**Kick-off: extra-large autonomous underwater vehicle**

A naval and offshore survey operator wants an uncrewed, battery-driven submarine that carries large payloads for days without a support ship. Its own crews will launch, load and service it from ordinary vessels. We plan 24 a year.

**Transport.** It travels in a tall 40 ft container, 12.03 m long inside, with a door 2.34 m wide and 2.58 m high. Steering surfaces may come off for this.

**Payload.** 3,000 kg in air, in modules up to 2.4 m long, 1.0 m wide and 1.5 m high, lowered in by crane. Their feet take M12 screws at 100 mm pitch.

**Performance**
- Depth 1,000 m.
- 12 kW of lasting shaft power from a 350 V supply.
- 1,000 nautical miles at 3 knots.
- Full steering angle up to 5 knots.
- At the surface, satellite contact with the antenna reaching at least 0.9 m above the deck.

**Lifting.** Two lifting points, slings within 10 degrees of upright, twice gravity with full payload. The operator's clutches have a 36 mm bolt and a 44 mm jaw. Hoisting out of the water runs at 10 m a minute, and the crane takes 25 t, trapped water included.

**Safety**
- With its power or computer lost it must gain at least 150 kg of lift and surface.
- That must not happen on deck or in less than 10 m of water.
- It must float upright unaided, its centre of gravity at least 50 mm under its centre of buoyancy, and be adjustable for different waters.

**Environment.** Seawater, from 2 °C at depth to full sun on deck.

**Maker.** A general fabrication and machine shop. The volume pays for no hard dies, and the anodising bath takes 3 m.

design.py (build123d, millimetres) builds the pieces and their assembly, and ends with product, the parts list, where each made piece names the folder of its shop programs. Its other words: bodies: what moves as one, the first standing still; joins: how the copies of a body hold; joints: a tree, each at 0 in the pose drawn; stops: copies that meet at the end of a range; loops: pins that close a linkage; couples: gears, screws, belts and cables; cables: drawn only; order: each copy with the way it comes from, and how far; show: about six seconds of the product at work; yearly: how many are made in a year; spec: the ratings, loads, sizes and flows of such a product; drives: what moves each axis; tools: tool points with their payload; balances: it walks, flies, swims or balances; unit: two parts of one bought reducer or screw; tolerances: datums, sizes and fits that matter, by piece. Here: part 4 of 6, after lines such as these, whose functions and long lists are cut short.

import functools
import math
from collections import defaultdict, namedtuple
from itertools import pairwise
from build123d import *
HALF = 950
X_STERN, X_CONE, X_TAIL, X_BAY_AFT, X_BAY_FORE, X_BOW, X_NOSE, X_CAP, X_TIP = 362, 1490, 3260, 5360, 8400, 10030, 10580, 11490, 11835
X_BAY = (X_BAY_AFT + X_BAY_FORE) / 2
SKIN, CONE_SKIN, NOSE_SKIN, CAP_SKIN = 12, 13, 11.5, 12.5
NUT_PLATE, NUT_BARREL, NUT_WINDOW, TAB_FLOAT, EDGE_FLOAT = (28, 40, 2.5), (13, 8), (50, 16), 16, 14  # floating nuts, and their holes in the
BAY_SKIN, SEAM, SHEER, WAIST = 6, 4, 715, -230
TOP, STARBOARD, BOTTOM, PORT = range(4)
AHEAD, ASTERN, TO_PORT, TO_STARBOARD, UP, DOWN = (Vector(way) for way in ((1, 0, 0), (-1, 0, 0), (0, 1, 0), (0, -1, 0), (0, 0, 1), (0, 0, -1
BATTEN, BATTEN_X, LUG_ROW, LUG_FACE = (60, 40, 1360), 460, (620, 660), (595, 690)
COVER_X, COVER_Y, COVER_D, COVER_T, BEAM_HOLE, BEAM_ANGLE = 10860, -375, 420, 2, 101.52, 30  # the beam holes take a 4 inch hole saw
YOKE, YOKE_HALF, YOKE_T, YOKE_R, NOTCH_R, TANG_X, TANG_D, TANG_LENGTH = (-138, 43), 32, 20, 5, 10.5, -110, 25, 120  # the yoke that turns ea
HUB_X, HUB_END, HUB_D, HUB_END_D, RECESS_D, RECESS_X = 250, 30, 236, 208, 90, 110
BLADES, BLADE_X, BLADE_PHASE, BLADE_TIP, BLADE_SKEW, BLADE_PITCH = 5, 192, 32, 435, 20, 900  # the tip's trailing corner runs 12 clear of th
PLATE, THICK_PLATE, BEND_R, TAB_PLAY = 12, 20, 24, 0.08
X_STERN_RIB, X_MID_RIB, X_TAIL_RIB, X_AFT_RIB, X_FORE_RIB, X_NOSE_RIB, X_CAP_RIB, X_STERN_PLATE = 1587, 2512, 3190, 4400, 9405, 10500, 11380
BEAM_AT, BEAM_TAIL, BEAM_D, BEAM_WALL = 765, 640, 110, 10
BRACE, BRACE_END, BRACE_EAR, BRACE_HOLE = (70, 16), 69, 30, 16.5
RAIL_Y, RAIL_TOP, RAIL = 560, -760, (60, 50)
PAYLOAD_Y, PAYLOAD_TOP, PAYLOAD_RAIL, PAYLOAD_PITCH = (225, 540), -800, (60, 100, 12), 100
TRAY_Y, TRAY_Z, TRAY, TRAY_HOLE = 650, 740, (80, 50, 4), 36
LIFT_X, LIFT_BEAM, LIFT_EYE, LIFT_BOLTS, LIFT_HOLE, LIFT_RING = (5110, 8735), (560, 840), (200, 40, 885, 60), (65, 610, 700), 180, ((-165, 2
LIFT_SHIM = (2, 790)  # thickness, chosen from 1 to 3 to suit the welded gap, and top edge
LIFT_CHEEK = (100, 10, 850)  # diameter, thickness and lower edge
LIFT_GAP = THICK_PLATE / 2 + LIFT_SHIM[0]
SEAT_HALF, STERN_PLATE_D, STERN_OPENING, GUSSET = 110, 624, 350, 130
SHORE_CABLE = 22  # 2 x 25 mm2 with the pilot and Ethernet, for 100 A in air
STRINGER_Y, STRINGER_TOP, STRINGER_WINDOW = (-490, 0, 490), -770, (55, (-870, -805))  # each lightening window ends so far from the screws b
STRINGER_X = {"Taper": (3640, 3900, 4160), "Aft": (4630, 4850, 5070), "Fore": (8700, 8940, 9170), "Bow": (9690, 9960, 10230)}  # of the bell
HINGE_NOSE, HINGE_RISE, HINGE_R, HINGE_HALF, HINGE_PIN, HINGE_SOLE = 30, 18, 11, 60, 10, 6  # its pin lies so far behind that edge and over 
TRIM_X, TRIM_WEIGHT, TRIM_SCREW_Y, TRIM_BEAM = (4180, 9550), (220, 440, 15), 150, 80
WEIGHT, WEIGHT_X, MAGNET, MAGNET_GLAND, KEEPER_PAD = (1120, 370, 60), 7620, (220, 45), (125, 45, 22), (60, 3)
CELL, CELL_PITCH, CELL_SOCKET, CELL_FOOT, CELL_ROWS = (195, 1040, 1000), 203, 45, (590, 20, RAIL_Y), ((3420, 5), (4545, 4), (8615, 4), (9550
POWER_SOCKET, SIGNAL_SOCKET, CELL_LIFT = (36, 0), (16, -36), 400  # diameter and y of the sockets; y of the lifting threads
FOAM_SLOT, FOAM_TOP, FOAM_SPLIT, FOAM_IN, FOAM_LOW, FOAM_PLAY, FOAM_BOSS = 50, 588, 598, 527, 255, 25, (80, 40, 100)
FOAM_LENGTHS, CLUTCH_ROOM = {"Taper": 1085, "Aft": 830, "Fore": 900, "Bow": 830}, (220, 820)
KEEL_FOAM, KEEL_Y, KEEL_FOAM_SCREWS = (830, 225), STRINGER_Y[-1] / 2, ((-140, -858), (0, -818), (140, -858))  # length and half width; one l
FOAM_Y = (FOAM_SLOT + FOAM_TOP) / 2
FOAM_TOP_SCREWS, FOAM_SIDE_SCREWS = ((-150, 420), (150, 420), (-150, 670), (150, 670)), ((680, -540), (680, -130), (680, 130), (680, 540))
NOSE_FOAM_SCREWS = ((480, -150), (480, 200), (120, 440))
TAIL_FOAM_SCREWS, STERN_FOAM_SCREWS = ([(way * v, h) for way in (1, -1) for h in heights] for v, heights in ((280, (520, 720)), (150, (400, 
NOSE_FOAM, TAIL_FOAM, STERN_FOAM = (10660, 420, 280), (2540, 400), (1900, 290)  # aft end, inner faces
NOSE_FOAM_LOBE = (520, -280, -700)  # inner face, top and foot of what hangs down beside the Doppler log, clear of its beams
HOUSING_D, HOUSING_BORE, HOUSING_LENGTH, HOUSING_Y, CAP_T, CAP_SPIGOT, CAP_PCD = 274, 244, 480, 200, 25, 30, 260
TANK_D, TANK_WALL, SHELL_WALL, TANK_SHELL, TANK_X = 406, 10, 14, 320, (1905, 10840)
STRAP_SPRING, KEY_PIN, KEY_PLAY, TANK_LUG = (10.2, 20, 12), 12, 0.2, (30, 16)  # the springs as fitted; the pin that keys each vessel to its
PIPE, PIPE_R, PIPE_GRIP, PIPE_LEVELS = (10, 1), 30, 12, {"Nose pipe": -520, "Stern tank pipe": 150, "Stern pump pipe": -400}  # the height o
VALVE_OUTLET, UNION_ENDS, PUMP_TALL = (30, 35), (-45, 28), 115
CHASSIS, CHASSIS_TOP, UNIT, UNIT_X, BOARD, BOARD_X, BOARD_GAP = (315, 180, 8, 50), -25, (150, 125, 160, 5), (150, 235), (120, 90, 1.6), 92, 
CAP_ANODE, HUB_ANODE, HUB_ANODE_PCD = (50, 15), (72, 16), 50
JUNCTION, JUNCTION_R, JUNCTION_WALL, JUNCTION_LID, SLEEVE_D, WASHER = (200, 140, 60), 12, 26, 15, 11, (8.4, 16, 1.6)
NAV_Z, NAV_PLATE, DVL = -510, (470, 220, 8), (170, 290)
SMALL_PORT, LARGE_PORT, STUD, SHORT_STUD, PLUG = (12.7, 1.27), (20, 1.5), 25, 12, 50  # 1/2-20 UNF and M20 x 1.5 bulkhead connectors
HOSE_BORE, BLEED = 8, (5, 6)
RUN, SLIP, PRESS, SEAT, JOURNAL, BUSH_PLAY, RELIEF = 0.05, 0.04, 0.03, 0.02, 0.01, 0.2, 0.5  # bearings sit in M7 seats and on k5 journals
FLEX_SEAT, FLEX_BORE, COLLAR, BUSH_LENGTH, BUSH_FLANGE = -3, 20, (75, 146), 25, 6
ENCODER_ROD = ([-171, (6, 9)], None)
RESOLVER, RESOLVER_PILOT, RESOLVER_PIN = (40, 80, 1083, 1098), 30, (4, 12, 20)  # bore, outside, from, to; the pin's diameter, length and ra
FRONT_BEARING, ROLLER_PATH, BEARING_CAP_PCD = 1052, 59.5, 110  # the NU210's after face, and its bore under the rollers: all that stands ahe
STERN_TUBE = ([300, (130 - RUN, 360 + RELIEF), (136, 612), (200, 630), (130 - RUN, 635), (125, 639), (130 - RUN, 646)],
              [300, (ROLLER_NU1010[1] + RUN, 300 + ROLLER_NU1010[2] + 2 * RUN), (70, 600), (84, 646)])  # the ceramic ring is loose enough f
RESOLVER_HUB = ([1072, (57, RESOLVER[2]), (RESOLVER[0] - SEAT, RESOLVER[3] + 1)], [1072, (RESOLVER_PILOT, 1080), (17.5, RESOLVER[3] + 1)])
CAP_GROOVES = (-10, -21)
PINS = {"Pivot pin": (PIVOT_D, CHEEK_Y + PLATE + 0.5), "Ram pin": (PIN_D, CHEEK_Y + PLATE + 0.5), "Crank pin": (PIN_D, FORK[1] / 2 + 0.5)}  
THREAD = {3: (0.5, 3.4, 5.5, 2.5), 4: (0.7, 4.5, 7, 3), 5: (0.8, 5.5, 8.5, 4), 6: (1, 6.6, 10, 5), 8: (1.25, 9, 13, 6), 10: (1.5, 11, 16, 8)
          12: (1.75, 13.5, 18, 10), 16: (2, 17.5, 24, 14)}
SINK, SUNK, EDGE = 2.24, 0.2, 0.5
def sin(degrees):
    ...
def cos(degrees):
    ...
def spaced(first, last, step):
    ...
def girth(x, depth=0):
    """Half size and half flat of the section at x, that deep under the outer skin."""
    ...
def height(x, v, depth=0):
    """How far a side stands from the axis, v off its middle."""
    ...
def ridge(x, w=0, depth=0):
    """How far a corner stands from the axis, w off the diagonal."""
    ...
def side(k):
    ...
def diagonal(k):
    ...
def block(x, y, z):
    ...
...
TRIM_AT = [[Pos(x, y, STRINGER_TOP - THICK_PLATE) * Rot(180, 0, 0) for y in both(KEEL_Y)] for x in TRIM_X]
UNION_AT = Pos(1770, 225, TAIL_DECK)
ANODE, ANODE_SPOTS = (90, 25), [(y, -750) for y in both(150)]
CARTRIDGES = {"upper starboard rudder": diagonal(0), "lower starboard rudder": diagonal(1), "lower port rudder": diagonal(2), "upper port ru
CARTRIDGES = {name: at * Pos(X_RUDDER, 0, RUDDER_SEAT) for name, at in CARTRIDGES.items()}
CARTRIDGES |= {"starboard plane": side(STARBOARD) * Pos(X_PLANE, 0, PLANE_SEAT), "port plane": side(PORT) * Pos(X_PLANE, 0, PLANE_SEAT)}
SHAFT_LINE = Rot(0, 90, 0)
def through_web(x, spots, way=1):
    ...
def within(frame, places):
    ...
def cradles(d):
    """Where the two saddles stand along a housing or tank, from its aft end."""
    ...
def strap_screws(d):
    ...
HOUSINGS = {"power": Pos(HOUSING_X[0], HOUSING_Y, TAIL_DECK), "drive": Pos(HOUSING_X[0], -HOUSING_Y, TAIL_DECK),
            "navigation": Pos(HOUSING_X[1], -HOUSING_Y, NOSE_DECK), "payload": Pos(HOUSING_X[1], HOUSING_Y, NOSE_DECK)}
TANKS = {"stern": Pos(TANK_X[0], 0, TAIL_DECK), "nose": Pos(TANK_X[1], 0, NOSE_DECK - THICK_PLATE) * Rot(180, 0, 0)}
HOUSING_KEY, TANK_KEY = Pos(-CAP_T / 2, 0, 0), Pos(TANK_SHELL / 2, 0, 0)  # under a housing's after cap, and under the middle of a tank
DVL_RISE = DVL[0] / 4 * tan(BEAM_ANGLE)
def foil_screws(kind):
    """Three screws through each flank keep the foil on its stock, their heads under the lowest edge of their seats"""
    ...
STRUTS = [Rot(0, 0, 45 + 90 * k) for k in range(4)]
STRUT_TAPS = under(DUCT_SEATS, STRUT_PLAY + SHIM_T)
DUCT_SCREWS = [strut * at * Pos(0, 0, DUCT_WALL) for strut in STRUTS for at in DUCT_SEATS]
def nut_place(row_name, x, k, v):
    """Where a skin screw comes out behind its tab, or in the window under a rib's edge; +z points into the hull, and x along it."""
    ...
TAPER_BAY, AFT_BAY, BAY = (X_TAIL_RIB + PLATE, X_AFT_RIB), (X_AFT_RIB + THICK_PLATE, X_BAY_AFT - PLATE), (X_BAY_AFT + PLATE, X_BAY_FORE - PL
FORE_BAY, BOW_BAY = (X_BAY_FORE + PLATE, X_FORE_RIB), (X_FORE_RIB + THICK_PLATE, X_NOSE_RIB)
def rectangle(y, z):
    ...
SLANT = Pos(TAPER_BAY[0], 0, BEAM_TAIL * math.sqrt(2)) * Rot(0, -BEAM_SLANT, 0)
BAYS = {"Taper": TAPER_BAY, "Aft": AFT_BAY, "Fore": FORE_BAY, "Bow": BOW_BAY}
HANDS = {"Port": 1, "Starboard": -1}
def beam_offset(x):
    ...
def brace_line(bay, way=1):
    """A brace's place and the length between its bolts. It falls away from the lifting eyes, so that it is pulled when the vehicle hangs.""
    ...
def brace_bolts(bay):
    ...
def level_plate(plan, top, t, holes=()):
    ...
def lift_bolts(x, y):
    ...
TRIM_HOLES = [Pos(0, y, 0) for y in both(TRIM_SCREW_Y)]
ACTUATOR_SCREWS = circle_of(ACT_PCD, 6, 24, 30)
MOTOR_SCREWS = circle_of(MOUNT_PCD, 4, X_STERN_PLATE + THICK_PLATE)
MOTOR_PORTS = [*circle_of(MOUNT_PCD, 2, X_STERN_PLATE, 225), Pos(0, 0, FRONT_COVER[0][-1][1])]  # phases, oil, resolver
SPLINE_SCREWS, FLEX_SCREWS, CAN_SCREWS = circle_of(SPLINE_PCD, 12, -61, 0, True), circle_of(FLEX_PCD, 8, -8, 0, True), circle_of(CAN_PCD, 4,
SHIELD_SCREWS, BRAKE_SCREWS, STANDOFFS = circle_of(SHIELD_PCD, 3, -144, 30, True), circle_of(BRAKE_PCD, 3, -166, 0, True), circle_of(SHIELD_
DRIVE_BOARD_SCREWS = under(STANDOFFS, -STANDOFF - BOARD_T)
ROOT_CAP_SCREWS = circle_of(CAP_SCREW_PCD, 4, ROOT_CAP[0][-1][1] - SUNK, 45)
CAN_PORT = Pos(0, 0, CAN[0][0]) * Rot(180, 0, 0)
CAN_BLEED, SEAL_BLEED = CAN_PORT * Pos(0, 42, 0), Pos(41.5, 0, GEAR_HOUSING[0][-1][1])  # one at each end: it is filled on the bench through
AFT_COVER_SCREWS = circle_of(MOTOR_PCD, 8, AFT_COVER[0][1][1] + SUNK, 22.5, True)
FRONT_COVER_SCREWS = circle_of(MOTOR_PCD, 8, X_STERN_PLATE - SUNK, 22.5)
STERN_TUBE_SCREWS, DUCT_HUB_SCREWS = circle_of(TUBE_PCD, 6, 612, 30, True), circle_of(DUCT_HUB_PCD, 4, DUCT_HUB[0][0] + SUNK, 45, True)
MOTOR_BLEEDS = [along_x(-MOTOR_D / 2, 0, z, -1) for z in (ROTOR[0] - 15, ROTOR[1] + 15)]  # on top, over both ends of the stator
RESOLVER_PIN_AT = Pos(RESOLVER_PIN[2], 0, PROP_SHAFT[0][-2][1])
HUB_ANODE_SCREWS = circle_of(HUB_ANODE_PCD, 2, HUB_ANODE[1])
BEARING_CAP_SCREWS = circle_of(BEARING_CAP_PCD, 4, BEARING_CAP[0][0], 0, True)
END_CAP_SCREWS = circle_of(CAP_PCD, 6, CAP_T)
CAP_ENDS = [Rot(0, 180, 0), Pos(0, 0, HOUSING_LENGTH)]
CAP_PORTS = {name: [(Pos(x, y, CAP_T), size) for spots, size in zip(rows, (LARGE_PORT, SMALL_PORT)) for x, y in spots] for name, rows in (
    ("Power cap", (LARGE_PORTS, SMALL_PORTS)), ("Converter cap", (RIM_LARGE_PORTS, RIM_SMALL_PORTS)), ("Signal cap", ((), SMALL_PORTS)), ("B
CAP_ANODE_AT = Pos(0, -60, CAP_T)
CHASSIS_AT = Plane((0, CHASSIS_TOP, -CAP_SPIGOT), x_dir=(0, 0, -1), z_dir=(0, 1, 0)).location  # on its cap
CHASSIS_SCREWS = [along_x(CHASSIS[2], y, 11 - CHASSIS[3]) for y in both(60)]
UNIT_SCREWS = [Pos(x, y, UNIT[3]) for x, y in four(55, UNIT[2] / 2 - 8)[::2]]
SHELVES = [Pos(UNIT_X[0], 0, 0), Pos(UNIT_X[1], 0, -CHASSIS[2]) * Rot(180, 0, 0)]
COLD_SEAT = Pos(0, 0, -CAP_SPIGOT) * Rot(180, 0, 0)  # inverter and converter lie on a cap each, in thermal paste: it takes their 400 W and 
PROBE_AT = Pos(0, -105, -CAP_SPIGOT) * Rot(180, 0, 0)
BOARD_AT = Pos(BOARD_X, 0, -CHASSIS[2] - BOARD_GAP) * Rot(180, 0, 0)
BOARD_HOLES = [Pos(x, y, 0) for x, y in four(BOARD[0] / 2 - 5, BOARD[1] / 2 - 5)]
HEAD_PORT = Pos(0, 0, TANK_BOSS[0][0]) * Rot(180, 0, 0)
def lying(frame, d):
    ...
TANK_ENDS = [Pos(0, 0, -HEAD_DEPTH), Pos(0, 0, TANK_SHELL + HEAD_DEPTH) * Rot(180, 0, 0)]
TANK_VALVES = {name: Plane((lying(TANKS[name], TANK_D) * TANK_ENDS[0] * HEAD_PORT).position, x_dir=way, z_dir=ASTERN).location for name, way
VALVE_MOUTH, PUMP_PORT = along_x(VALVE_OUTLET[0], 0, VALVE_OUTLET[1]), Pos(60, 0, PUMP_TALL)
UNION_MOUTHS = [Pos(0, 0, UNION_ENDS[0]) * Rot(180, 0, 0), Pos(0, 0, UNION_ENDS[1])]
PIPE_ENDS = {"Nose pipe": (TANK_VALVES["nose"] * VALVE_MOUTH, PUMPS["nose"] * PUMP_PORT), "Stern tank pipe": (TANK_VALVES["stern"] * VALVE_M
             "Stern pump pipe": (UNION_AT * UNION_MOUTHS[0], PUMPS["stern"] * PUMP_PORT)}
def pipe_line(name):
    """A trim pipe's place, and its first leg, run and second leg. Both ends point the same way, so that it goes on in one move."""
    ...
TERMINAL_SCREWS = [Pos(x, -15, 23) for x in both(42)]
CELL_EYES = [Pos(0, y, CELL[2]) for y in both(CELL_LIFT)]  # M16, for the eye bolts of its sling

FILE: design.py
def make_battery():
    thick, width, tall = CELL
    with BuildPart() as battery:
        across_x(window(both(width / 2), (0, tall), 15), *both(thick / 2))
        add(block(both(thick / 2), both(CELL_FOOT[0]), (0, CELL_FOOT[1])))
        across_x(window(both(width / 2 - 50), (70, tall - 50), 30), thick / 2 - 3, thick / 2, Mode.SUBTRACT)
        add([rod(d, tall, tall + 20, x, y) for x in both(CELL_SOCKET) for d, y in (POWER_SOCKET, SIGNAL_SOCKET)])
        drill(clear(CELL_SCREWS, 16, CELL_FOOT[1] + 1) + tapped(CELL_EYES, 16, 30))
    return battery.part


def make_socket_cap(d):
    """Stretched 3% over a free socket."""
    return turned(([-15, (d + 6, 25)], [-15, (0.97 * d, 0)]))


def foam(sections, rib, spots, pockets=()):
    """A block through its sections (x, points), standing off the rib on flared bosses, through which its M12 anchors run."""
    way = math.copysign(1, rib - sections[0][0])
    with BuildPart() as blank:
        loft([Plane.YZ.offset(x) * polygon(points) for x, points in sections], ruled=True)
        for pocket in pockets:
            add(pocket, mode=Mode.SUBTRACT)
        add([at * Solid.make_cone(FOAM_BOSS[2] / 2, FOAM_BOSS[0] / 2, FOAM_BOSS[1], Plane.XY.offset(-FOAM_BOSS[1])) for at in through_web(rib, spots, way)])
        drill(tapped(through_web(rib, spots, way), 12, 36))
    return blank.part


def hanging(name):
    """The face of the rib that a bay's foam hangs on, and the way from it into the bay."""
    return (BAYS[name][0], 1) if name == "Fore" else (BAYS[name][1], -1)


def bay_foam(name, section, spots, pockets):
    rib, way = hanging(name)
    return foam([(x, section(x)) for x in spaced(rib + way * FOAM_BOSS[1], rib + way * FOAM_LENGTHS[name], 700)], rib, spots, pockets)


def make_top_foam(name):
    """Drawn about its own middle, and relieved on both edges for the clutch on a lifting eye."""
    def section(x):
        top, half = height(x, FOAM_TOP, SKIN + FOAM_PLAY), FOAM_Y - FOAM_SLOT
        return [(-half, FOAM_LOW), (half, FOAM_LOW), (half, top), (-half, top)]
    d, floor = CLUTCH_ROOM
    return bay_foam(name, section, FOAM_TOP_SCREWS, [rod(d, floor, HALF, x, y) for x in LIFT_X if BAYS[name][0] < x < BAYS[name][1] for y in both(FOAM_Y)])


def make_side_foam(name, way):
    """Lies between the corner beams, close up to the batteries, and is grooved for the brace."""
    def section(x):
        reach = beam_offset(x) - BEAM_D / 2 - 5
        out, step = height(x, reach, SKIN + FOAM_PLAY), FOAM_LOW - 5
        return [(way * y, z) for y, z in ((FOAM_IN, -reach), (out, -reach), (out, reach), (FOAM_SPLIT, reach), (FOAM_SPLIT, step), (FOAM_IN, step))]
    at, length = brace_line(BAYS[name], way)
    return bay_foam(name, section, [(way * y, z) for y, z in FOAM_SIDE_SCREWS], [at * block((0, length), both(BRACE[0] / 2 + 5), (-5, HALF))])


def make_keel_foam():
    length, half = KEEL_FOAM
    section = [(y, z) for way, z in ((1, SKIN + FOAM_PLAY - HALF), (-1, RAIL_TOP - 5)) for y in both(half)[::way]]
    return foam([(-x, section) for x in (FOAM_BOSS[1], length)], 0, KEEL_FOAM_SCREWS)


def sector_foam(size, rib, spots):
    """Fills one side of the tail, between two fin spines."""
    def section(x):
        half, flat = girth(x, SKIN + FOAM_PLAY)
        corner = ridge(x, 32, SKIN + FOAM_PLAY)
        right = [(inner - 45, inner), ((corner - 32) * sin(45), (corner + 32) * sin(45)), (flat + (half - flat) * sin(20), flat + (half - flat) * cos(20)), (flat, half)]
        return right + [(-v, h) for v, h in right[::-1]]
    aft, inner = size
    return foam([(x, section(x)) for x in (rib - FOAM_BOSS[1], aft)], rib, spots)


def make_tail_foam():
    return sector_foam(TAIL_FOAM, X_TAIL_RIB, TAIL_FOAM_SCREWS)


def make_stern_foam():
    return sector_foam(STERN_FOAM, X_MID_RIB - PLATE, STERN_FOAM_SCREWS)


def nose_foam(way):
    def section(x):
        half, flat = girth(x, SKIN + FOAM_PLAY)
        corner = [(flat + (half - flat) * cos(a), flat + (half - flat) * sin(a)) for a in (0, 30, 60, 90)]
        end = min(math.degrees(math.acos(max(inner + 30 - flat, 0) / (half - flat))), math.degrees(math.asin(min((-foot_z - flat) / (half - flat), 1))))
        lobe = [(flat + (half - flat) * cos(a), -flat - (half - flat) * sin(a)) for a in (end, end / 2, 0)]
        return [(way * y, z) for y, z in ((beside, step), (inner, step), (inner, lobe[0][1]), *lobe, *corner, (FOAM_SLOT, half), (FOAM_SLOT, above), (beside, above))]
    (aft, beside, above), (inner, step, foot_z) = NOSE_FOAM, NOSE_FOAM_LOBE
    return foam([(x, section(x)) for x in spaced(X_CAP_RIB - FOAM_BOSS[1], aft, 230)], X_CAP_RIB, [(way * y, z) for y, z in NOSE_FOAM_SCREWS])


def make_port_nose_foam():
    return nose_foam(1)


def make_starboard_nose_foam():
    return nose_foam(-1)


def foot():
    extrude(window(both(125), both(50), 12), 10, dir=(0, 0, 1))


def make_trim_pump():
    with BuildPart() as pump:
        foot()
        across_x(disc(90, 0, 53), -90, 30)
        add(block((30, 90), both(45), (10, 100)))
        add([rod(18, 53, PUMP_TALL, x) for x in both(PUMP_PORT.position.X)])
        add(PUMP_PORT * rod(PIPE[0], -PIPE_GRIP, 0), mode=Mode.SUBTRACT)
        add(along_y(60, 0, 55) * rod(36, 0, 60))  # the sea inlet's strainer
        drill(clear(FOOTED_SCREWS, 10, 11))
    return pump.part


def upright_unit(d, tall):
    with BuildPart() as unit:
        foot()
        turn(([10, (d, tall - 20), (d, d - 30, tall), (18, tall + 15)], None))
        drill(clear(FOOTED_SCREWS, 10, 11))
    return unit.part


def make_compensator():
    return upright_unit(140, 150)


def make_acoustic_modem():
    with BuildPart() as modem:
        foot()
        turn(([10, (96, 100), (70, 130), (70, 40, 150)], None))
        add(along_y(0, 0, 55, -1) * rod(18, 0, 62))
        drill(clear(FOOTED_SCREWS, 10, 11))
    return modem.part


def make_locator():
    return turned(([-10, (10, 0), (50, 170), (40, 200)], None))


def make_forward_sonar():
    with BuildPart() as sonar:
        extrude(window(both(130), both(190), 15), 12, dir=(0, 0, 1))
        extrude(window(both(90), both(150), 40), 170, dir=(0, 0, 1))
        fillet(sonar.faces().sort_by(Axis.Z)[-1].edges(), 30)
        add(along_y(0, 0, 90) * rod(18, 0, 165))
        drill(clear(SONAR_SCREWS, 10, 13))
    return sonar.part


DVL_AT = Pos(COVER_X, COVER_Y, NAV_Z)
DVL_TAPS = within(DVL_AT.inverse(), under(DVL_SCREWS, NAV_PLATE[2]))


def make_doppler_log():
    d, length = DVL
    with BuildPart() as log:
        turn(([-length, (d / 2, d, DVL_RISE - length), (d, 90 - length), (d - 20, 0), (24, 30)], None))
        drill(tapped(DVL_TAPS, 8, 19))
    return log.part


MAGNET_GLANDS = [along_x(MAGNET_GLAND[0], y, MAGNET_GLAND[2]) for y in both(MAGNET_GLAND[1])]  # one for each winding; their leads stay under the payload's face
BACKUP_GLAND = along_x(-62, 0, 55, -1)


def make_release_magnet():
    with BuildPart() as magnet:
        turn(([0, MAGNET], None))
        add([at * rod(18, -45, 0) for at in MAGNET_GLANDS])
        drill(tapped(under(MAGNET_SCREWS, THICK_PLATE - SUNK), 8, 17))
    return magnet.part


def make_backup_release():
    with BuildPart() as release:
        foot()
        turn(([10, (96, 120), (60, 135), (60, 40, 150)], None))
        add(BACKUP_GLAND * rod(18, -40, 0))
        drill(clear(FOOTED_SCREWS, 10, 11))
    return release.part


def make_hinge_base():
    """Drawn about its pin."""
    sole, reach = (HINGE_TOP - HINGE_SOLE, HINGE_TOP), HINGE_HALF + 8
    with BuildPart() as base:
        add([block((-97, 57), both(20), sole), block(both(HINGE_R), both(reach), sole)])
        for way in (1, -1):
            across_y(rectangle(both(HINGE_R), (0, HINGE_TOP)).fuse(disc(2 * HINGE_R)), *sorted((way * (HINGE_HALF + 0.3), way * reach)))
        across_y(disc(HINGE_PIN), -reach, reach)
        drill(clear(HINGE_SCREWS, 8, HINGE_SOLE + 1))
    return base.part


def make_hinge_leaf():
    """The springs lie in its barrel; its nose meets the base when the door is wide open."""
    with BuildPart() as leaf:
        add(block((-70, HINGE_NOSE), both(20), (BAY_SKIN - HINGE_RISE, 0)))
        across_y(disc(2 * HINGE_R), -HINGE_HALF, HINGE_HALF)
        across_y(disc(HINGE_PIN + 0.1), -HINGE_HALF, HINGE_HALF, Mode.SUBTRACT)
        drill(tapped(under(LEAF_SCREWS, BAY_SKIN - SUNK), 6, 14))
    return leaf.part


def make_trim_weight():
    length, width, t = TRIM_WEIGHT
    return level_plate(window(both(length / 2), both(width / 2), 15), t, t, plain(under(TRIM_HOLES, -t), 19, t + 1))


def deck_socket(tail, neck, cap):
    """On the lift beams, with the tab of its plug or cap just under the deck's face."""
    with BuildPart() as plug:
        add(block(both(70), both(LIFT_GAP + PLATE), (0, 10)))
        turn(([-15, (tail, 0), (neck, 50), (cap, 75)], None))
        across_y(rectangle(both(20), (75, HALF - LIFT_BEAM[1] - 3)).cut(disc(18, 0, 92)), *both(3))
        drill(clear(ENABLE_SCREWS, 6, 11))
    return plug.part


def make_enable_plug():
    return deck_socket(18, 36, 46)


def make_shore_socket():
    return deck_socket(SHORE_CABLE, 42, 52)


def make_anode(size, m):
    d, t = size
    return turned(([0, (d, d - 16, t)], [0, (THREAD[m][1], t)]))


def make_hub_anode():
    d, t = HUB_ANODE
    return turned(([0, (d, t)], [0, (30, t)]), clear(HUB_ANODE_SCREWS, 5, t + 1))


# ======== Standard parts

def hexagon(across_flats):
    return polygon([(across_flats / math.sqrt(3) * cos(a), across_flats / math.sqrt(3) * sin(a)) for a in range(0, 360, 60)])


def make_cap_screw(m, length):
    _, _, head, key = THREAD[m]
    with BuildPart() as screw:
        turn(([-length, (m, 0), (head, m)], None), 0.1 * m)
        extrude(Pos(0, 0, m) * hexagon(key), 0.55 * m, dir=(0, 0, -1), mode=Mode.SUBTRACT)
    return screw.part


def make_flush_screw(m, length):
    with BuildPart() as screw:
        revolve(Plane.XZ * polygon([(0, 0), (SINK * m / 2, 0), (m / 2, (1 - SINK) * m / 2), (m / 2, 0.1 * m - length), (0.4 * m, -length), (0, -length)]), Axis.Z)
        extrude(hexagon(0.62 * m), 0.45 * m, dir=(0, 0, -1), mode=Mode.SUBTRACT)
    return screw.part


def make_lock_nut():
    with BuildPart() as nut:
        extrude(hexagon(24), 14.8, dir=(0, 0, 1))
        add(rod(23, 0, 19.6))
        add(rod(16, 0, 19.6), mode=Mode.SUBTRACT)
    return nut.part


def make_floating_nut():
    """Drawn as one piece, in the middle of its float"""
    (width, length, t), (d, tall) = NUT_PLATE, NUT_BARREL
    with BuildPart() as nut:
        extrude(window(both(width / 2), both(length / 2), 4), t, dir=(0, 0, 1))
        add(rod(d, 0, tall))
        add(rod(8, 0, tall), mode=Mode.SUBTRACT)
    return nut.part


def make_bleed_screw():
    d, length = BLEED
    with BuildPart() as screw:
        turn(([-length, (d, 0)], None))
        extrude(hexagon(2.5), 3, dir=(0, 0, -1), mode=Mode.SUBTRACT)
    return screw.part


def make_dowel(d, length):
    return turned(([0, (d, length)], None), edge=0.1 * d)


def make_o_ring(bore):
    with BuildPart() as seal:
        Torus(bore / 2 + 1.5, 1.5)
    return seal.part


def make_standoff(m, length, stud):
    with BuildPart() as post:
        extrude(hexagon(THREAD[m][2]), length, dir=(0, 0, 1))
        add(rod(m, -stud, 0))
        add(rod(m, length - 1.8 * m - 0.4, length), mode=Mode.SUBTRACT)
    return post.part


def fitting(size, *steps, stud=STUD, bore=0):
    """Screws into a port, and seals under its hexagon."""
    with BuildPart() as part:
        turn(([-stud, (size[0], 0), *steps], None))
        extrude(hexagon(1.5 * size[0]), 7, dir=(0, 0, 1))
        if bore:
            add(rod(bore, -stud, steps[-1][-1]), mode=Mode.SUBTRACT)
    return part.part


def make_connector(size):
    return fitting(size, (1.2 * size[0], 14), (1.45 * size[0], 36), (1.45 * size[0], size[0], PLUG))


def make_blanking_plug(size):
    return fitting(size, (size[0], 7))


def make_hose_fitting():
    return fitting(SMALL_PORT, (16, 30), (13, PLUG), bore=HOSE_BORE)


def make_tank_valve():
    """An elbow on the tank's port; it shuts by itself if its pipe breaks. Its poppet is left undrawn"""
    with BuildPart() as valve:
        add(fitting(SMALL_PORT, (18, 14), (26, PLUG)))
        add(VALVE_MOUTH * rod(18, -VALVE_OUTLET[0], 0))
        add([rod(HOSE_BORE, -STUD, VALVE_OUTLET[1] + 6), VALVE_MOUTH * rod(HOSE_BORE - 1, -VALVE_OUTLET[0], 0), VALVE_MOUTH * rod(PIPE[0], -PIPE_GRIP, 0)], mode=Mode.SUBTRACT)
    return valve.part


def make_pipe_union():
    low, high = UNION_ENDS
    with BuildPart() as union:
        add(fitting(LARGE_PORT, (18, high), stud=THICK_PLATE))
        add(rod(18, low, -THICK_PLATE))
        add([rod(HOSE_BORE, low, high), *(at * rod(PIPE[0], -PIPE_GRIP, 0) for at in UNION_MOUTHS)], mode=Mode.SUBTRACT)
    return union.part


def make_relief_valve():
    return fitting(SMALL_PORT, (18, 22))


def make_depth_sensor():
    return fitting(SMALL_PORT, (18, 45))


ELBOW_TIP = along_x(40, 0, 20)


def make_hose_elbow():
    """Open right through: oil and wires pass together from the hose into the case."""
    with BuildPart() as elbow:
        add(fitting(SMALL_PORT, (18, 30), stud=SHORT_STUD))
        add(ELBOW_TIP * rod(15, -40, 0))
        add([rod(HOSE_BORE, -SHORT_STUD, ELBOW_TIP.position.Z + 6), ELBOW_TIP * rod(HOSE_BORE - 1, -40, 0)], mode=Mode.SUBTRACT)
    return elbow.part


# ======== Where everything goes, in the order of assembly

HULL, HERE = Pos(0, 0, HALF), Location()
PLACES, BODIES, JOINS, TIPS = defaultdict(list), defaultdict(list, hull=[]), [], {}


def numbers(vector):
    return [round(v, 4) + 0 for v in vector]


def join(kind, copy, others):
    JOINS.extend([copy, other, kind] for other in ([others] if isinstance(others, str) else others))


class Bench:
    """Pieces that are put together in their own frame before they go in as one. A move is (x, y, z) or a distance along z, from the piece's place outward."""

    def __init__(self, name, frame, body="hull"):
        self.name, self.frame, self.body, self.steps = name, frame, body, []

    def group(self, name, frame=HERE, body=None):
        return Bench(name, self.frame * frame, body or self.body)

    def lay(self, piece, at=HERE, body=None, **joins):
        PLACES[piece].append(self.frame * at)
        copy = f"{piece}-{len(PLACES[piece])}"
        BODIES[body or self.body].append(copy)
        for kind, others in joins.items():
            join(kind, copy, others)
        return copy

    def step(self, copies, *moves):
        moves = [heading(self.frame, (0, 0, move) if isinstance(move, (int, float)) else move) for move in moves]
        way = {"from": numbers(moves[0].normalized()), "travel": round(moves[0].length)} if len(moves) == 1 else {"path": [numbers(move) for move in moves]}
        self.steps.append({"put": list(copies), **(way if moves else {})})
        return copies

    def put(self, piece, *moves, at=HERE, body=None, **joins):
        return self.step([self.lay(piece, at, body, **joins)], *moves)[0]

    def several(self, piece, places, *moves, **joins):
        return self.step([self.lay(piece, at, **joins) for at in places], *moves)

    def each(self, piece, places, travel, body=None, **joins):
        """Screws and the like, which go in along their own axes."""
        ways = defaultdict(list)
        for at in places:
            ways[tuple(numbers(heading(at)))].append(self.lay(piece, at, body, **joins))
        return [copy for way, copies in ways.items() for copy in self.step(copies, Vector(way) * travel)]

    def bearing(self, kind, z, move, turns_with):
        return self.step([self.lay(f"{kind} inner ring", Pos(0, 0, z), turns_with), self.lay(f"{kind} outer ring", Pos(0, 0, z))], move)

    def seal(self, piece, places):
        self.steps.append({"put": [self.lay(piece, at) for at in places], "in_place": "opened"})

    def take(self, group, *moves):
        self.steps.append({"group": group.name, "steps": group.steps})
        self.step([f"@{group.name}"], *moves)

    def connect(self, name, port, size=SMALL_PORT, travel=30):
        """A bulkhead connector with its plug, or what else the lead's name calls for; a port without a name is blanked."""
        kind = "Large" if size == LARGE_PORT else "Small"
        self.each(FITTINGS.get(name.split()[-1], f"{kind} connector") if name else "Small blanking plug", [port], travel)
        TIPS[name] = self.frame * port * Pos(0, 0, PLUG)

    def pin(self, name, at, travel, body=None):
        """A pin between two clips."""
        (d, half), (pin,) = PINS[name], self.each(name, [at], travel, body)
        for end in (at, at * Rot(180, 0, 0)):
            self.put(f"Clip for {d} pin", heading(end, (-25, 0, 0)), at=end * Pos(0, 0, half + RUN / 2), body=body, snap=pin)


FITTINGS = {"oil": "Hose fitting", "rudder": "Hose fitting", "plane": "Hose fitting", "depth": "Depth sensor", "switch": "Depth switch", "vent": "Relief valve"}
VEHICLE = Bench("vehicle", HULL)


def corner_beams(bay):
    return [Pos(bay[0], y, z) for y, z in four(BEAM_AT, BEAM_AT)]


def battery_rails(bay):
    return [Pos(bay[0], y, RAIL_TOP) for y in both(RAIL_Y)]


def stringers(section, name, way, rib):
    """With the beams for the trim weights, in the two end bays."""
    plates = section.several(f"{name} stringer", [Pos(0, y, 0) for y in STRINGER_Y], way * 200, weld=rib)
    for at, pair in (each for x, places in zip(TRIM_X, TRIM_AT) if BAYS[name][0] < x < BAYS[name][1] for each in zip(places, pairwise(plates))):
        section.put("Trim beam", UP * 100, at=at, weld=pair)
    return plates


def bay_members(section, name, bay, way, rib):
    members = section.several(f"{name} beam", corner_beams(bay), way * 200, weld=rib) + section.several(f"{name} battery rail", battery_rails(bay), way * 200, weld=rib)
    return members + stringers(section, name, way, rib)


def weld_saddles(section, deck, kind, d, *frames):
    section.each(f"{kind} saddle", [frame * Pos(x, 0, 0) for frame in frames for x in cradles(d)], 100, weld=deck)


LIFT_BEAMS = [Pos(0, y, 0) for y in both(LIFT_GAP + PLATE / 2)]
DIAGONALS, JOINT_ENDS = [diagonal(k) for k in range(4)], (HERE, END_FOR_END)

def weld_frame():
    rib = VEHICLE.put("Bay rib")
    members = VEHICLE.several("Bay beam", corner_beams(BAY), ASTERN * 300, weld=rib)
    for beam_copy, corner in zip(members, (HERE, Rot(0, 0, 180), Rot(180, 0, 0), Rot(0, 180, 0))):
        VEHICLE.several("Door lug", [Pos(X_BAY + x, 0, 0) * corner for x in both(BATTEN_X)], heading(corner, (0, 80, -60)), weld=beam_copy)
    rails = VEHICLE.several("Payload rail", [Pos(BAY[0], y, PAYLOAD_TOP) for y in both(*PAYLOAD_Y)], ASTERN * 300, weld=rib)
    members += VEHICLE.several("Cable tray", [Pos(BAY[0], y, TRAY_Z) for y in both(TRAY_Y)], ASTERN * 300, weld=rib)
    VEHICLE.put("Magnet plate", UP * 100, at=MAGNET_AT, weld=rails[:2])
    VEHICLE.several("Safety plate", SAFETY_AT, UP * 100, weld=rails[:2])
    for rail, y in zip(rails, both(*PAYLOAD_Y)):
        VEHICLE.several("Belly lug", [at * Pos(0, y, 0) for at in BELLY_LUG_AT], DOWN * 60, weld=rail)
    for end, rib in zip(JOINT_ENDS, (rib, VEHICLE.put("Bay rib", ASTERN * 300, at=END_FOR_END, weld=members + rails))):
        VEHICLE.each("Joint dowel", within(end, under(JOINT_DOWELS, 29)), -60, press=rib)

    fore = VEHICLE.group("guidance section")
    rib = fore.put("Joint bulkhead")
    members = bay_members(fore, "Fore", FORE_BAY, AHEAD, rib) + fore.several("Fore lift beam", LIFT_BEAMS, AHEAD * 200, weld=rib)
    rib = fore.put("Fore rib", AHEAD * 200, weld=members)
    for name in ("starboard plane", "port plane"):
        seat = fore.put("Plane seat", AHEAD * 200, at=CARTRIDGES[name], weld=rib)
        fore.several("Seat gusset", [CARTRIDGES[name] * Pos(0, y, 0) for y in both(SEAT_HALF - PLATE / 2)], AHEAD * 250, weld=[rib, seat])
    rib = fore.put("Nose rib", AHEAD * 200, weld=bay_members(fore, "Bow", BOW_BAY, AHEAD, rib) + [fore.put("Deck beam", AHEAD * 200, weld=rib)])
    deck = fore.put("Nose deck", AHEAD * 200, weld=rib)
    weld_saddles(fore, deck, "Housing", HOUSING_D, HOUSINGS["navigation"], HOUSINGS["payload"])
    weld_saddles(fore, deck, "Tank", TANK_D, TANKS["nose"])
    fore.put("Cap rib", AHEAD * 200, weld=[deck, *fore.several("Stem", [side(TOP), side(BOTTOM)], AHEAD * 200, weld=rib)])
    VEHICLE.take(fore, AHEAD * 100)

    aft = VEHICLE.group("propulsion section")
    rib = aft.put("Joint bulkhead", at=END_FOR_END)
    members = bay_members(aft, "Aft", AFT_BAY, ASTERN, rib) + aft.several("Aft lift beam", LIFT_BEAMS, ASTERN * 200, weld=rib)
    rib = aft.put("Aft rib", ASTERN * 200, weld=members)
    rails = aft.several("Taper battery rail", battery_rails(TAPER_BAY), ASTERN * 200, weld=rib) + stringers(aft, "Taper", ASTERN, rib)
    rib = aft.put("Tail rib", ASTERN * 200, weld=rails + aft.several("Slanted beam", [at * SLANT for at in DIAGONALS], ASTERN * 200, weld=rib))
    deck = aft.put("Housing deck", ASTERN * 200, weld=rib)
    weld_saddles(aft, deck, "Housing", HOUSING_D, HOUSINGS["power"], HOUSINGS["drive"])
    rib = aft.put("Mid tail rib", ASTERN * 200, weld=[deck, *aft.several("Fore fin spine", DIAGONALS, ASTERN * 200, weld=rib)])
    deck = aft.put("Tank deck", ASTERN * 200, weld=rib)
    weld_saddles(aft, deck, "Tank", TANK_D, TANKS["stern"])
    aft.put("Skeg", DOWN * 600, at=side(BOTTOM), weld=[rib, deck])
    rib = aft.put("Stern bulkhead", ASTERN * 200, weld=[deck, *aft.several("Aft fin spine", DIAGONALS, ASTERN * 200, weld=rib)])
    aft.put("Stern plate", ASTERN * 200, at=SHAFT_LINE, weld=aft.several("Rudder seat", [CARTRIDGES[name] for name in RUDDERS], ASTERN * 200, weld=rib))
    VEHICLE.take(aft, ASTERN * 100)

    for bolts in (within(end, bolts) for end in JOINT_ENDS for bolts in JOINT_SIDES):
        VEHICLE.each("Cap screw M16x50", bolts, 300)
        VEHICLE.each("Lock nut", [at * Rot(180, 0, 0) for at in under(bolts, 2 * PLATE)], 120)
    for bolts in (within(end, KEEL_BOLTS) for end in JOINT_ENDS):
        VEHICLE.several("Cap screw M16x50", bolts, heading(bolts[0]) * 150, heading(bolts[0]) * 600 + UP * 2300)
        VEHICLE.each("Lock nut", [at * Rot(180, 0, 0) for at in under(bolts, 2 * PLATE)], 120)
    for x in LIFT_X:
        eye = VEHICLE.group(f"{'aft' if x < X_BAY else 'fore'} lift eye", Pos(x, 0, 0))
        plate = eye.put("Lift eye")
        for way in HANDS.values():
            eye.put("Lift cheek", TO_PORT * way * 30, at=Pos(0, way * (THICK_PLATE + LIFT_CHEEK[1]) / 2, 0), weld=plate)
        VEHICLE.take(eye, UP * 420)
        VEHICLE.several("Lift shim", [Pos(x, y, 0) for y in both(LIFT_GAP - LIFT_SHIM[0] / 2)], DOWN * 300)
        bolts = lift_bolts(x, LIFT_GAP + PLATE)
        VEHICLE.each("Cap screw M16x70", bolts, 90)
        VEHICLE.each("Lock nut", [at * Rot(180, 0, 0) for at in under(bolts, 2 * (LIFT_GAP + PLATE))], 50)
    faces = [(X_TAIL_RIB + PLATE, 1), (X_AFT_RIB, -1), (X_BAY_AFT - PLATE, -1), (X_BAY_FORE + PLATE, 1), (X_FORE_RIB, -1), (X_NOSE_RIB, -1)]
    for anodes in (through_web(x, ANODE_SPOTS, way) for x, way in faces):
        VEHICLE.each("Anode", anodes, 150)
        VEHICLE.each("Cap screw M10x35", under(anodes, -ANODE[1]), 150)


def brace_bay():
    """Each brace goes in a little steeper than it lies, past the flanges of the bay's ribs."""
    for way in HANDS.values():
        at = brace_line(BAY, way)[0]
        bolts = within(at, brace_bolts(BAY))
        VEHICLE.each("Bay brace", [at], 200)
        VEHICLE.steps[-1]["turn"] = {"at": numbers((HULL * Pos(X_BAY, 0, 0)).position), "axis": numbers(TO_PORT), "angle": 1}
        VEHICLE.each("Cap screw M16x150", bolts, 250)
        for nut in (bolt * Rot(180, 0, 0) for bolt in under(bolts, BRACE[1] + BEAM_D)):
            VEHICLE.put("Lock nut", heading(nut) * 130, AHEAD * math.copysign(300, X_BAY - nut.position.X), UP * (1200 - nut.position.Z), at=nut)


def bond_nuts():
    ribs = {"stern": "Stern bulkhead-1", "tail": "Tail rib-1", "aft joint": "Joint bulkhead-2", "fore joint": "Joint bulkhead-1", "nose": "Nose rib-1", "cap": "Cap rib-1"}
    for name, rib in ribs.items():
        VEHICLE.each("Floating nut", [nut_place(name, *spot) for spot in SKIN_ROWS[name] if floats(spot[0])], 15, glue=rib)
    for name in ("aft", "fore"):
        VEHICLE.several("Floating nut", [nut_place(name, *spot) for spot in SKIN_ROWS[name]], ASTERN * 30, glue=f"{name.title()} rib-1")
    for name in BAYS:
        for n, y in enumerate(STRINGER_Y, 1):
            places = [nut_place(f"{name} stringer", x, BOTTOM, -y) * Rot(0, 0, 90) for x in STRINGER_X[name]]
            VEHICLE.several("Floating nut", places, TO_PORT * (-30 if y > 0 else 30), glue=f"{name} stringer-{n}")


RUDDERS, PLANES = ([name for name in CARTRIDGES if kind in name] for kind in ("rudder", "plane"))
DRAIN_DOORS = [f"{name} drain door" for name in ("aft", "middle", "fore")]


def fit_actuator(name):
    rotor = f"{name} rotor"
    case = VEHICLE.group(f"{name} actuator", CARTRIDGES[name])
    housing = case.put("Gear housing")
    spindle = case.group(f"{name} output")
    output = spindle.put("Actuator output", body=name)
    spindle.put("Seal ring", 50, body=name, glue=output)
    spindle.bearing("Cross roller", FLEX_SEAT, -40, name)
    case.take(spindle, -150)
    case.put("Lip seal", 50, at=Pos(0, 0, 14), press=housing)
    case.put("Roller spacer", -100)
    case.put("Flexspline", -100, body=name)
    case.each("Cap screw M8x16, thread lock", FLEX_SCREWS, 100, name)
    case.put("Circular spline", -70)
    rod_copy = case.put("Encoder rod", -110, body=name, glue=output)

    motor = case.group(f"{name} motor")
    frame = motor.put("Motor housing")
    upper = motor.bearing("Rotor bearing", -73, -80, rotor)
    motor.put("Fin stator", -70, glue=frame)
    spindle = motor.group(f"{name} rotor shaft", body=rotor)
    shaft = spindle.put("Rotor shaft")
    spindle.put("Fin rotor", -100, glue=shaft)
    motor.take(spindle, -120)
    motor.put("Wave generator", 50, body=rotor, press=shaft)
    lower = motor.bearing("Rotor bearing", -141, -60, rotor)
    shield = motor.put("End shield", -60)
    for (inner, outer), seat in ((upper, frame), (lower, shield)):
        join("press", inner, shaft)
        join("press", outer, seat)
    motor.each("Cap screw M4x25", SHIELD_SCREWS, 50)
    motor.step([motor.lay("Brake body"), motor.lay("Brake hub", body=rotor, press=shaft)], -50)
    motor.each("Cap screw M4x30", BRAKE_SCREWS, 50)
    motor.put("Encoder ring", -20, body=rotor, press=shaft)
    motor.each("Board standoff", STANDOFFS, 45)
    case.take(motor, -160)
    case.each("Cap screw M5x40", SPLINE_SCREWS, 160)
    case.put("Encoder magnet", -20, at=Pos(0, 0, ENCODER_ROD[0][0] - 2), body=name, glue=rod_copy)
    case.put("Drive board", -30)
    case.each("Cap screw M4x8", DRIVE_BOARD_SCREWS, 30)

    can = case.group(f"{name} can")
    can.put("Actuator can")
    can.seal("Can O-ring", [Pos(0, 0, -77)])
    can.each("Hose elbow", [CAN_PORT], 30)
    TIPS[name] = can.frame * CAN_PORT * ELBOW_TIP
    case.take(can, -140)
    case.each("Cap screw M4x16", CAN_SCREWS, 150)
    case.each("Bleed screw", [CAN_BLEED, SEAL_BLEED], 40)
    way = heading(CARTRIDGES[name])
    VEHICLE.take(case, way * 400)

    carrier = VEHICLE.group(f"{name} carrier", CARTRIDGES[name])
    seat = carrier.put("Bush carrier")
    carrier.put("Stock bush", 70, at=Pos(0, 0, COLLAR[0]) * Rot(180, 0, 0), press=seat)
    VEHICLE.take(carrier, way * 200)
    VEHICLE.each("Cap screw M8x40", within(CARTRIDGES[name], ACTUATOR_SCREWS), 150)


def fit_foil(name):
    at, way = CARTRIDGES[name], heading(CARTRIDGES[name])
    VEHICLE.put("Stock", way * 200, at=at, body=name)
    cap = VEHICLE.group(f"{name} root cap", at)
    seat = cap.put("Root cap")
    cap.put("Stock bush", -70, at=Pos(0, 0, COLLAR[1] + 0.3), press=seat)
    VEHICLE.take(cap, way * 350)
    VEHICLE.each("Flush screw M6x80", within(at, ROOT_CAP_SCREWS), 120)
    yoke = VEHICLE.group(f"{name} yoke", at, name)
    yoke.put("Foil tang", 60, at=Pos(TANG_X, 0, 0), press=yoke.put("Foil yoke"))
    VEHICLE.take(yoke, way * 260)
    VEHICLE.put("Rudder" if name in RUDDERS else "Bow plane", way * 800, at=at, body=name)
    VEHICLE.each("Flush screw M10x30, nylon patch", within(at, foil_screws(name)), 70, name)


def fit_motor():
    motor = VEHICLE.group("motor", SHAFT_LINE)
    cover = motor.put("Aft cover")
    motor.seal("Motor O-ring", [Pos(0, 0, 716)])
    thrust = [motor.bearing("Thrust bearing", z, -100, "propeller") for z in (667, 646)]
    shaft = motor.put("Propeller shaft", -480, body="propeller")
    motor.put("Seal head", -540, body="propeller", press=shaft)
    tube = motor.group("stern tube")
    tube.put("Seal seat", 70, press=tube.put("Stern tube"))
    tube.seal("Stern tube O-ring", [Pos(0, 0, 637)])
    motor.take(tube, -560)
    motor.each("Cap screw M10x40", STERN_TUBE_SCREWS, 70)
    wet = motor.bearing("Wet bearing", STERN_TUBE[0][0] + RUN, -220, "propeller")
    motor.put("Aft sleeve", 400, body="propeller")
    motor.put("Rotor key", (60, 0, 0), body="propeller")
    motor.put("Motor rotor", 340, body="propeller")
    motor.put("Fore sleeve", 80, body="propeller")
    motor.put("Front bearing inner ring", 50, at=Pos(0, 0, FRONT_BEARING), body="propeller", press=shaft)
    motor.put("Resolver pin", 30, at=RESOLVER_PIN_AT * Pos(0, 0, -RESOLVER_PIN[1] / 2), body="propeller", press=shaft)
    motor.put("Resolver rotor", 30, body="propeller", glue=motor.put("Resolver hub", 30, body="propeller"))
    motor.each("Cap screw M16x45, thread lock", [Pos(0, 0, RESOLVER_HUB[0][-1][1])], 80, "propeller")
    case = motor.group("motor case")
    case.put("Motor stator", 380, glue=case.put("Motor tube"))
    case.each("Bleed screw", MOTOR_BLEEDS, 20)
    motor.take(case, 430)
    motor.each("Flush screw M6x40", AFT_COVER_SCREWS, 60)
    lid = motor.group("front cover")
    front = lid.put("Front cover")
    lid.put("Resolver stator", -70, glue=front)
    lid.put("Front bearing outer ring", -40, at=Pos(0, 0, FRONT_BEARING), press=front)  # the bearing is separable: the cover brings the rollers over the inner ring
    lid.put("Bearing cap", -30)
    lid.each("Cap screw M5x20, thread lock", BEARING_CAP_SCREWS, 40)
    lid.seal("Motor O-ring", [Pos(0, 0, 1084)])
    for name, port, size in zip(("motor phases", "motor oil", "motor resolver"), MOTOR_PORTS, (LARGE_PORT, SMALL_PORT, SMALL_PORT)):
        lid.connect(name, port, size)
    motor.take(lid, 100)
    motor.each("Flush screw M6x40", FRONT_COVER_SCREWS, 60)
    for inner, outer in thrust:  # this pair alone locates the shaft: it slides in both roller bearings
        join("press", inner, shaft)
        join("press", outer, cover)
    join("glue", wet[0], shaft)
    VEHICLE.take(motor, ASTERN * 200)
    for at in within(SHAFT_LINE, MOTOR_SCREWS):
        VEHICLE.each("Cap screw M12x45", [at], 100)


def fit_propeller():
    spider = VEHICLE.group("duct spider", SHAFT_LINE)
    hub = spider.put("Duct hub")
    for at in STRUTS:
        spider.put("Duct strut", heading(at, (60, 0, 0)), at=at, weld=hub)
    VEHICLE.take(spider, ASTERN * 300)
    for n, at in enumerate(STRUTS, 1):
        VEHICLE.each("Duct shim", [SHAFT_LINE * at * STRUT_TAPS[0]], 30, glue=f"Duct strut-{n}")
    VEHICLE.each("Flush screw M10x70", within(SHAFT_LINE, DUCT_HUB_SCREWS), 100)
    VEHICLE.put("Hub key", DOWN * 60, at=SHAFT_LINE, body="propeller")
    VEHICLE.put("Duct", ASTERN * 450, at=SHAFT_LINE)
    VEHICLE.each("Washer", within(SHAFT_LINE, DUCT_SCREWS), 80)
    VEHICLE.each("Cap screw M8x30, nylon patch", within(SHAFT_LINE, under(DUCT_SCREWS, -WASHER[2])), 80)
    wheel = VEHICLE.group("propeller wheel", body="propeller")
    hub = wheel.put("Propeller hub", at=SHAFT_LINE)
    wheel.each("Propeller blade", [Rot(BLADE_PHASE - 90 + 360 * k / BLADES, 0, 0) * Pos(BLADE_X, 0, 0) * Rot(0, 0, -90) for k in range(BLADES)], 60, weld=hub)
    VEHICLE.take(wheel, ASTERN * 300)
    washer = SHAFT_LINE * Pos(0, 0, RECESS_X) * Rot(180, 0, 0)
    VEHICLE.each("Shaft washer", [washer], 130, "propeller")
    VEHICLE.each("Cap screw M16x45, thread lock", under([washer], -10), 160, "propeller")
    VEHICLE.each("Hub anode", under([washer], -10), 130, "propeller")
    VEHICLE.each("Cap screw M5x25, nylon patch", within(washer * Pos(0, 0, 10), HUB_ANODE_SCREWS), 130, "propeller")


def strap_down(vessel, shell, kind, frame, d, *moves):
    """Lays a housing or tank in its saddles and on its key pin, under two straps that screws draw down over it, at one ear through a spring."""
    unit = VEHICLE.group(f"{vessel.name} with straps", frame)
    stations = [Pos(x, 0, 0) for x in cradles(d)]
    unit.take(vessel)
    unit.several(f"{kind} strap", stations, d, clamp=shell)
    VEHICLE.take(unit, *moves)
    fixed, sprung = ([frame * station * at for station in stations] for at in strap_screws(d))
    VEHICLE.each("Cap screw M10x30, nylon patch", fixed, 350)
    VEHICLE.each("Strap spring", sprung, 350)
    VEHICLE.each("Cap screw M10x40, nylon patch", under(sprung, -STRAP_SPRING[2]), 350)


HOUSING_FIT = {  # aft and fore: the cap, what its ports take (large ones first), and the units that it carries: one on its face, or two on a chassis
    "power": (("Converter cap", ("shore", "link", "stern feed", "batteries", "vent", "switch", "control"), ("Converter",)),
              ("Power cap", ("aft string", "fore string", "enable", "bow feed", "payload feed", "nose feed"), ("Contactor unit", "Reserve battery"))),
    "drive": (("Power cap", ("link", "phases", "control", "vent", None, "resolver"), ()), ("Blind cap", (), ("Inverter",))),
    "navigation": (("Signal cap", ("link", "feed", "antenna", "log"), ("Inertial unit", "Navigation computer")), ("Signal cap", ("modem", "first depth", "second depth", "vent"), ())),
    "payload": (("Signal cap", ("vent", None, "data", "link"), ("Payload computer", "Network switch")), ("Signal cap", (None, None, None, "sonar"), ())),
}


def probe_end(name):
    """The cap that has the housing's leak probe, at the bottom: of those with leads, the one that carries most units."""
    return max((0, 1), key=lambda k: (len(HOUSING_FIT[name][k][1]) > 0, len(HOUSING_FIT[name][k][2])))


def fit_housing(name, *moves):
    VEHICLE.each("Housing pin", under([HOUSINGS[name] * HOUSING_KEY], THICK_PLATE), 60, press="Housing deck-1" if name in ("power", "drive") else "Nose deck-1")
    vessel = VEHICLE.group(f"{name} housing", lying(HOUSINGS[name], HOUSING_D))
    tube = vessel.put("Housing tube")
    for k, (end, (piece, leads, units)) in enumerate(zip(CAP_ENDS, HOUSING_FIT[name])):
        cap = vessel.group(f"{name} {('aft', 'fore')[k]} cap", end)
        disc_copy = cap.put(piece)
        cap.seal("Housing O-ring", [Pos(0, 0, z) for z in CAP_GROOVES])
        for lead, (port, size) in zip(leads, CAP_PORTS[piece]):
            cap.connect(lead and f"{name} {lead}", port, size)
        cap.each("Cap anode", [CAP_ANODE_AT], 30)
        cap.each("Cap screw M6x25", under([CAP_ANODE_AT], -CAP_ANODE[1]), 40)
        if k == probe_end(name):
            cap.each("Leak probe", [PROBE_AT], 30, glue=disc_copy)
        if len(units) > 1:
            cap.put("Chassis", -50, at=CHASSIS_AT)
            cap.each("Cap screw M6x20", within(CHASSIS_AT, CHASSIS_SCREWS), 40)
        for unit, seat in zip(units, within(CHASSIS_AT, SHELVES) if len(units) > 1 else [COLD_SEAT]):
            cap.each(unit, [seat], 120)
            cap.each("Cap screw M5x12", within(seat, UNIT_SCREWS), 120)
        if "Contactor unit" in units:
            cap.each("Safety board standoff", within(CHASSIS_AT * BOARD_AT, under(BOARD_HOLES, BOARD_GAP)), 30)
            cap.each("Safety board", [CHASSIS_AT * BOARD_AT], 100)
            cap.each("Cap screw M3x6", within(CHASSIS_AT * BOARD_AT, under(BOARD_HOLES, -BOARD[2])), 30)
        vessel.take(cap, heading(end) * 480)
        vessel.each("Cap screw M5x40", within(end, END_CAP_SCREWS), 60)
    strap_down(vessel, tube, "Housing", HOUSINGS[name], HOUSING_D, *moves)


def fit_tank(name, *moves):
    VEHICLE.each("Tank pin", under([TANKS[name] * TANK_KEY], THICK_PLATE), 60, press="Tank deck-1" if name == "stern" else "Nose deck-1")
    vessel = VEHICLE.group(f"{name} tank", lying(TANKS[name], TANK_D))
    shell = vessel.put("Tank shell")
    vessel.each("Tank lug", [along_y(0, -TANK_D / 2, TANK_SHELL / 2, -1)], 30, weld=shell)
    for label, at in zip(("aft", "fore"), TANK_ENDS):
        head = vessel.group(f"{name} tank {label} head", at)
        dish = head.put("Tank head", weld=shell)
        boss = head.put("Tank boss", -60, weld=dish)
        if label == "aft":
            head.put("Dip tube", 60, at=Rot(0, 0, 180 * (heading(head.frame, TO_PORT).Z < 0)), weld=boss)
        vessel.take(head, heading(at) * -60)
    vessel.connect(None, TANK_ENDS[1] * HEAD_PORT)
    strap_down(vessel, shell, "Tank", TANKS[name], TANK_D, *moves)
    VEHICLE.each("Tank valve", [TANK_VALVES[name]], 300)


JUNCTION_FIT = {"stern": ("lower starboard rudder", "upper starboard rudder", "upper port rudder", "lower port rudder", "pump", "feed", "oil"),
                "bow": ("starboard plane", "pump", "feed", "ram", None, "oil", "port plane"),
                "payload": ("first module", "second module", "third module", "magnet", "feed", "oil", "data")}


def fit_junction(name):
    box = VEHICLE.group(f"{name} junction box", JUNCTIONS[name])
    box.put("Junction box")
    box.put("Terminal block", 70)
    box.each("Cap screw M4x16", TERMINAL_SCREWS, 70)
    for lead, port in zip(JUNCTION_FIT[name], JUNCTION_PORTS):
        box.connect(lead and f"{name} box {lead}", port)
    box.put("Junction gasket", 30)
    VEHICLE.take(box, *((AHEAD * 100, UP * 800) if name == "stern" else (heading(JUNCTIONS[name]) * 300,)))
    screws = within(JUNCTIONS[name], JUNCTION_SCREWS)
    for piece, places in (("Junction sleeve", screws), ("Junction lid", [JUNCTIONS[name]]), ("Washer", under(screws, WASHER[2])), ("Cap screw M8x90", screws),
                          ("Bleed screw", [JUNCTIONS[name] * JUNCTION_BLEED])):
        VEHICLE.each(piece, places, 300)


def fit_unit(piece, at, screw, screws, travel=200):
    VEHICLE.each(piece, [at], travel)
    VEHICLE.each(screw, within(at, screws), 250)


def fit_equipment():
    fit_motor()
    for name in RUDDERS:
        fit_actuator(name)
    for name in JUNCTIONS:
        fit_junction(name)
    VEHICLE.put("Navigation plate", AHEAD * 150, TO_STARBOARD * 800)
    VEHICLE.several("Cap screw M10x20", NAV_SCREWS, AHEAD * 150, TO_STARBOARD * 800)
    VEHICLE.several("Plate dowel", under(NAV_DOWELS, 20), AHEAD * 150, TO_STARBOARD * 800, press="Nose rib-1")
    VEHICLE.put("Doppler log", DOWN * 400, at=DVL_AT)
    VEHICLE.each("Cap screw M8x25, nylon patch", DVL_SCREWS, 45)
    fit_tank("stern", UP * 1000)
    fit_tank("nose", DOWN * 42, TO_PORT * 1200)
    for name in HOUSINGS:
        fit_housing(name, *((UP * 1000,) if name in ("power", "drive") else (UP * 45, TO_PORT * 5 * HOUSINGS[name].position.Y)))
    for piece, places in (("Trim pump", PUMPS.values()), ("Compensator", COMPENSATORS.values()), ("Acoustic modem", [MODEM_AT]), ("Backup release", [BACKUP_AT])):
        for at in places:
            fit_unit(piece, at, "Cap screw M10x25", FOOTED_SCREWS)
    union, = VEHICLE.each("Pipe union", [UNION_AT], 100)
    for name, ends in zip(PIPE_ENDS, (("Tank valve-2", "Trim pump-2"), ("Tank valve-1", union), (union, "Trim pump-1"))):
        at, aside = pipe_line(name)[0], [TO_PORT * 350, AHEAD * 80, TO_PORT * 700] * (name == "Nose pipe")
        VEHICLE.put(name, heading(at) * 60, *aside, at=at, crimp=ends)  # the fittings' ferrules are swaged on
    fit_unit("Forward sonar", SONAR_AT, "Cap screw M10x25", SONAR_SCREWS)
    VEHICLE.each("Locator", [LOCATOR_AT], 100)
    for piece, at in (("Enable plug", ENABLE_AT), ("Shore socket", SHORE_AT)):
        fit_unit(piece, at, "Cap screw M6x25", ENABLE_SCREWS)
    VEHICLE.put("Release magnet", DOWN * 200, at=MAGNET_AT)
    VEHICLE.each("Flush screw M8x35", within(MAGNET_AT, MAGNET_SCREWS), 60)
    VEHICLE.each("Pin receiver", SAFETY_AT, 100)
    for door, name in zip(DRAIN_AT, DRAIN_DOORS):
        for at in within(door, HINGES):
            VEHICLE.step([VEHICLE.lay("Hinge base", at), VEHICLE.lay("Hinge leaf", at, name)], DOWN * 100)
            VEHICLE.each("Cap screw M8x20, nylon patch", within(at, HINGE_SCREWS), 100)


def fit_foam(piece, at, spots, *moves, rib=0, t=PLATE, way=1, reach=65):
    """Its screws come through the rib from the side that way points to."""
    VEHICLE.put(piece, *moves, at=at)
    VEHICLE.each("Cap screw M12x45", within(at, through_web(rib + way * t, spots, way)), reach)

def cell_socket(x, socket=POWER_SOCKET):
    return Pos(x, socket[1], RAIL_TOP + CELL[2] + 20)
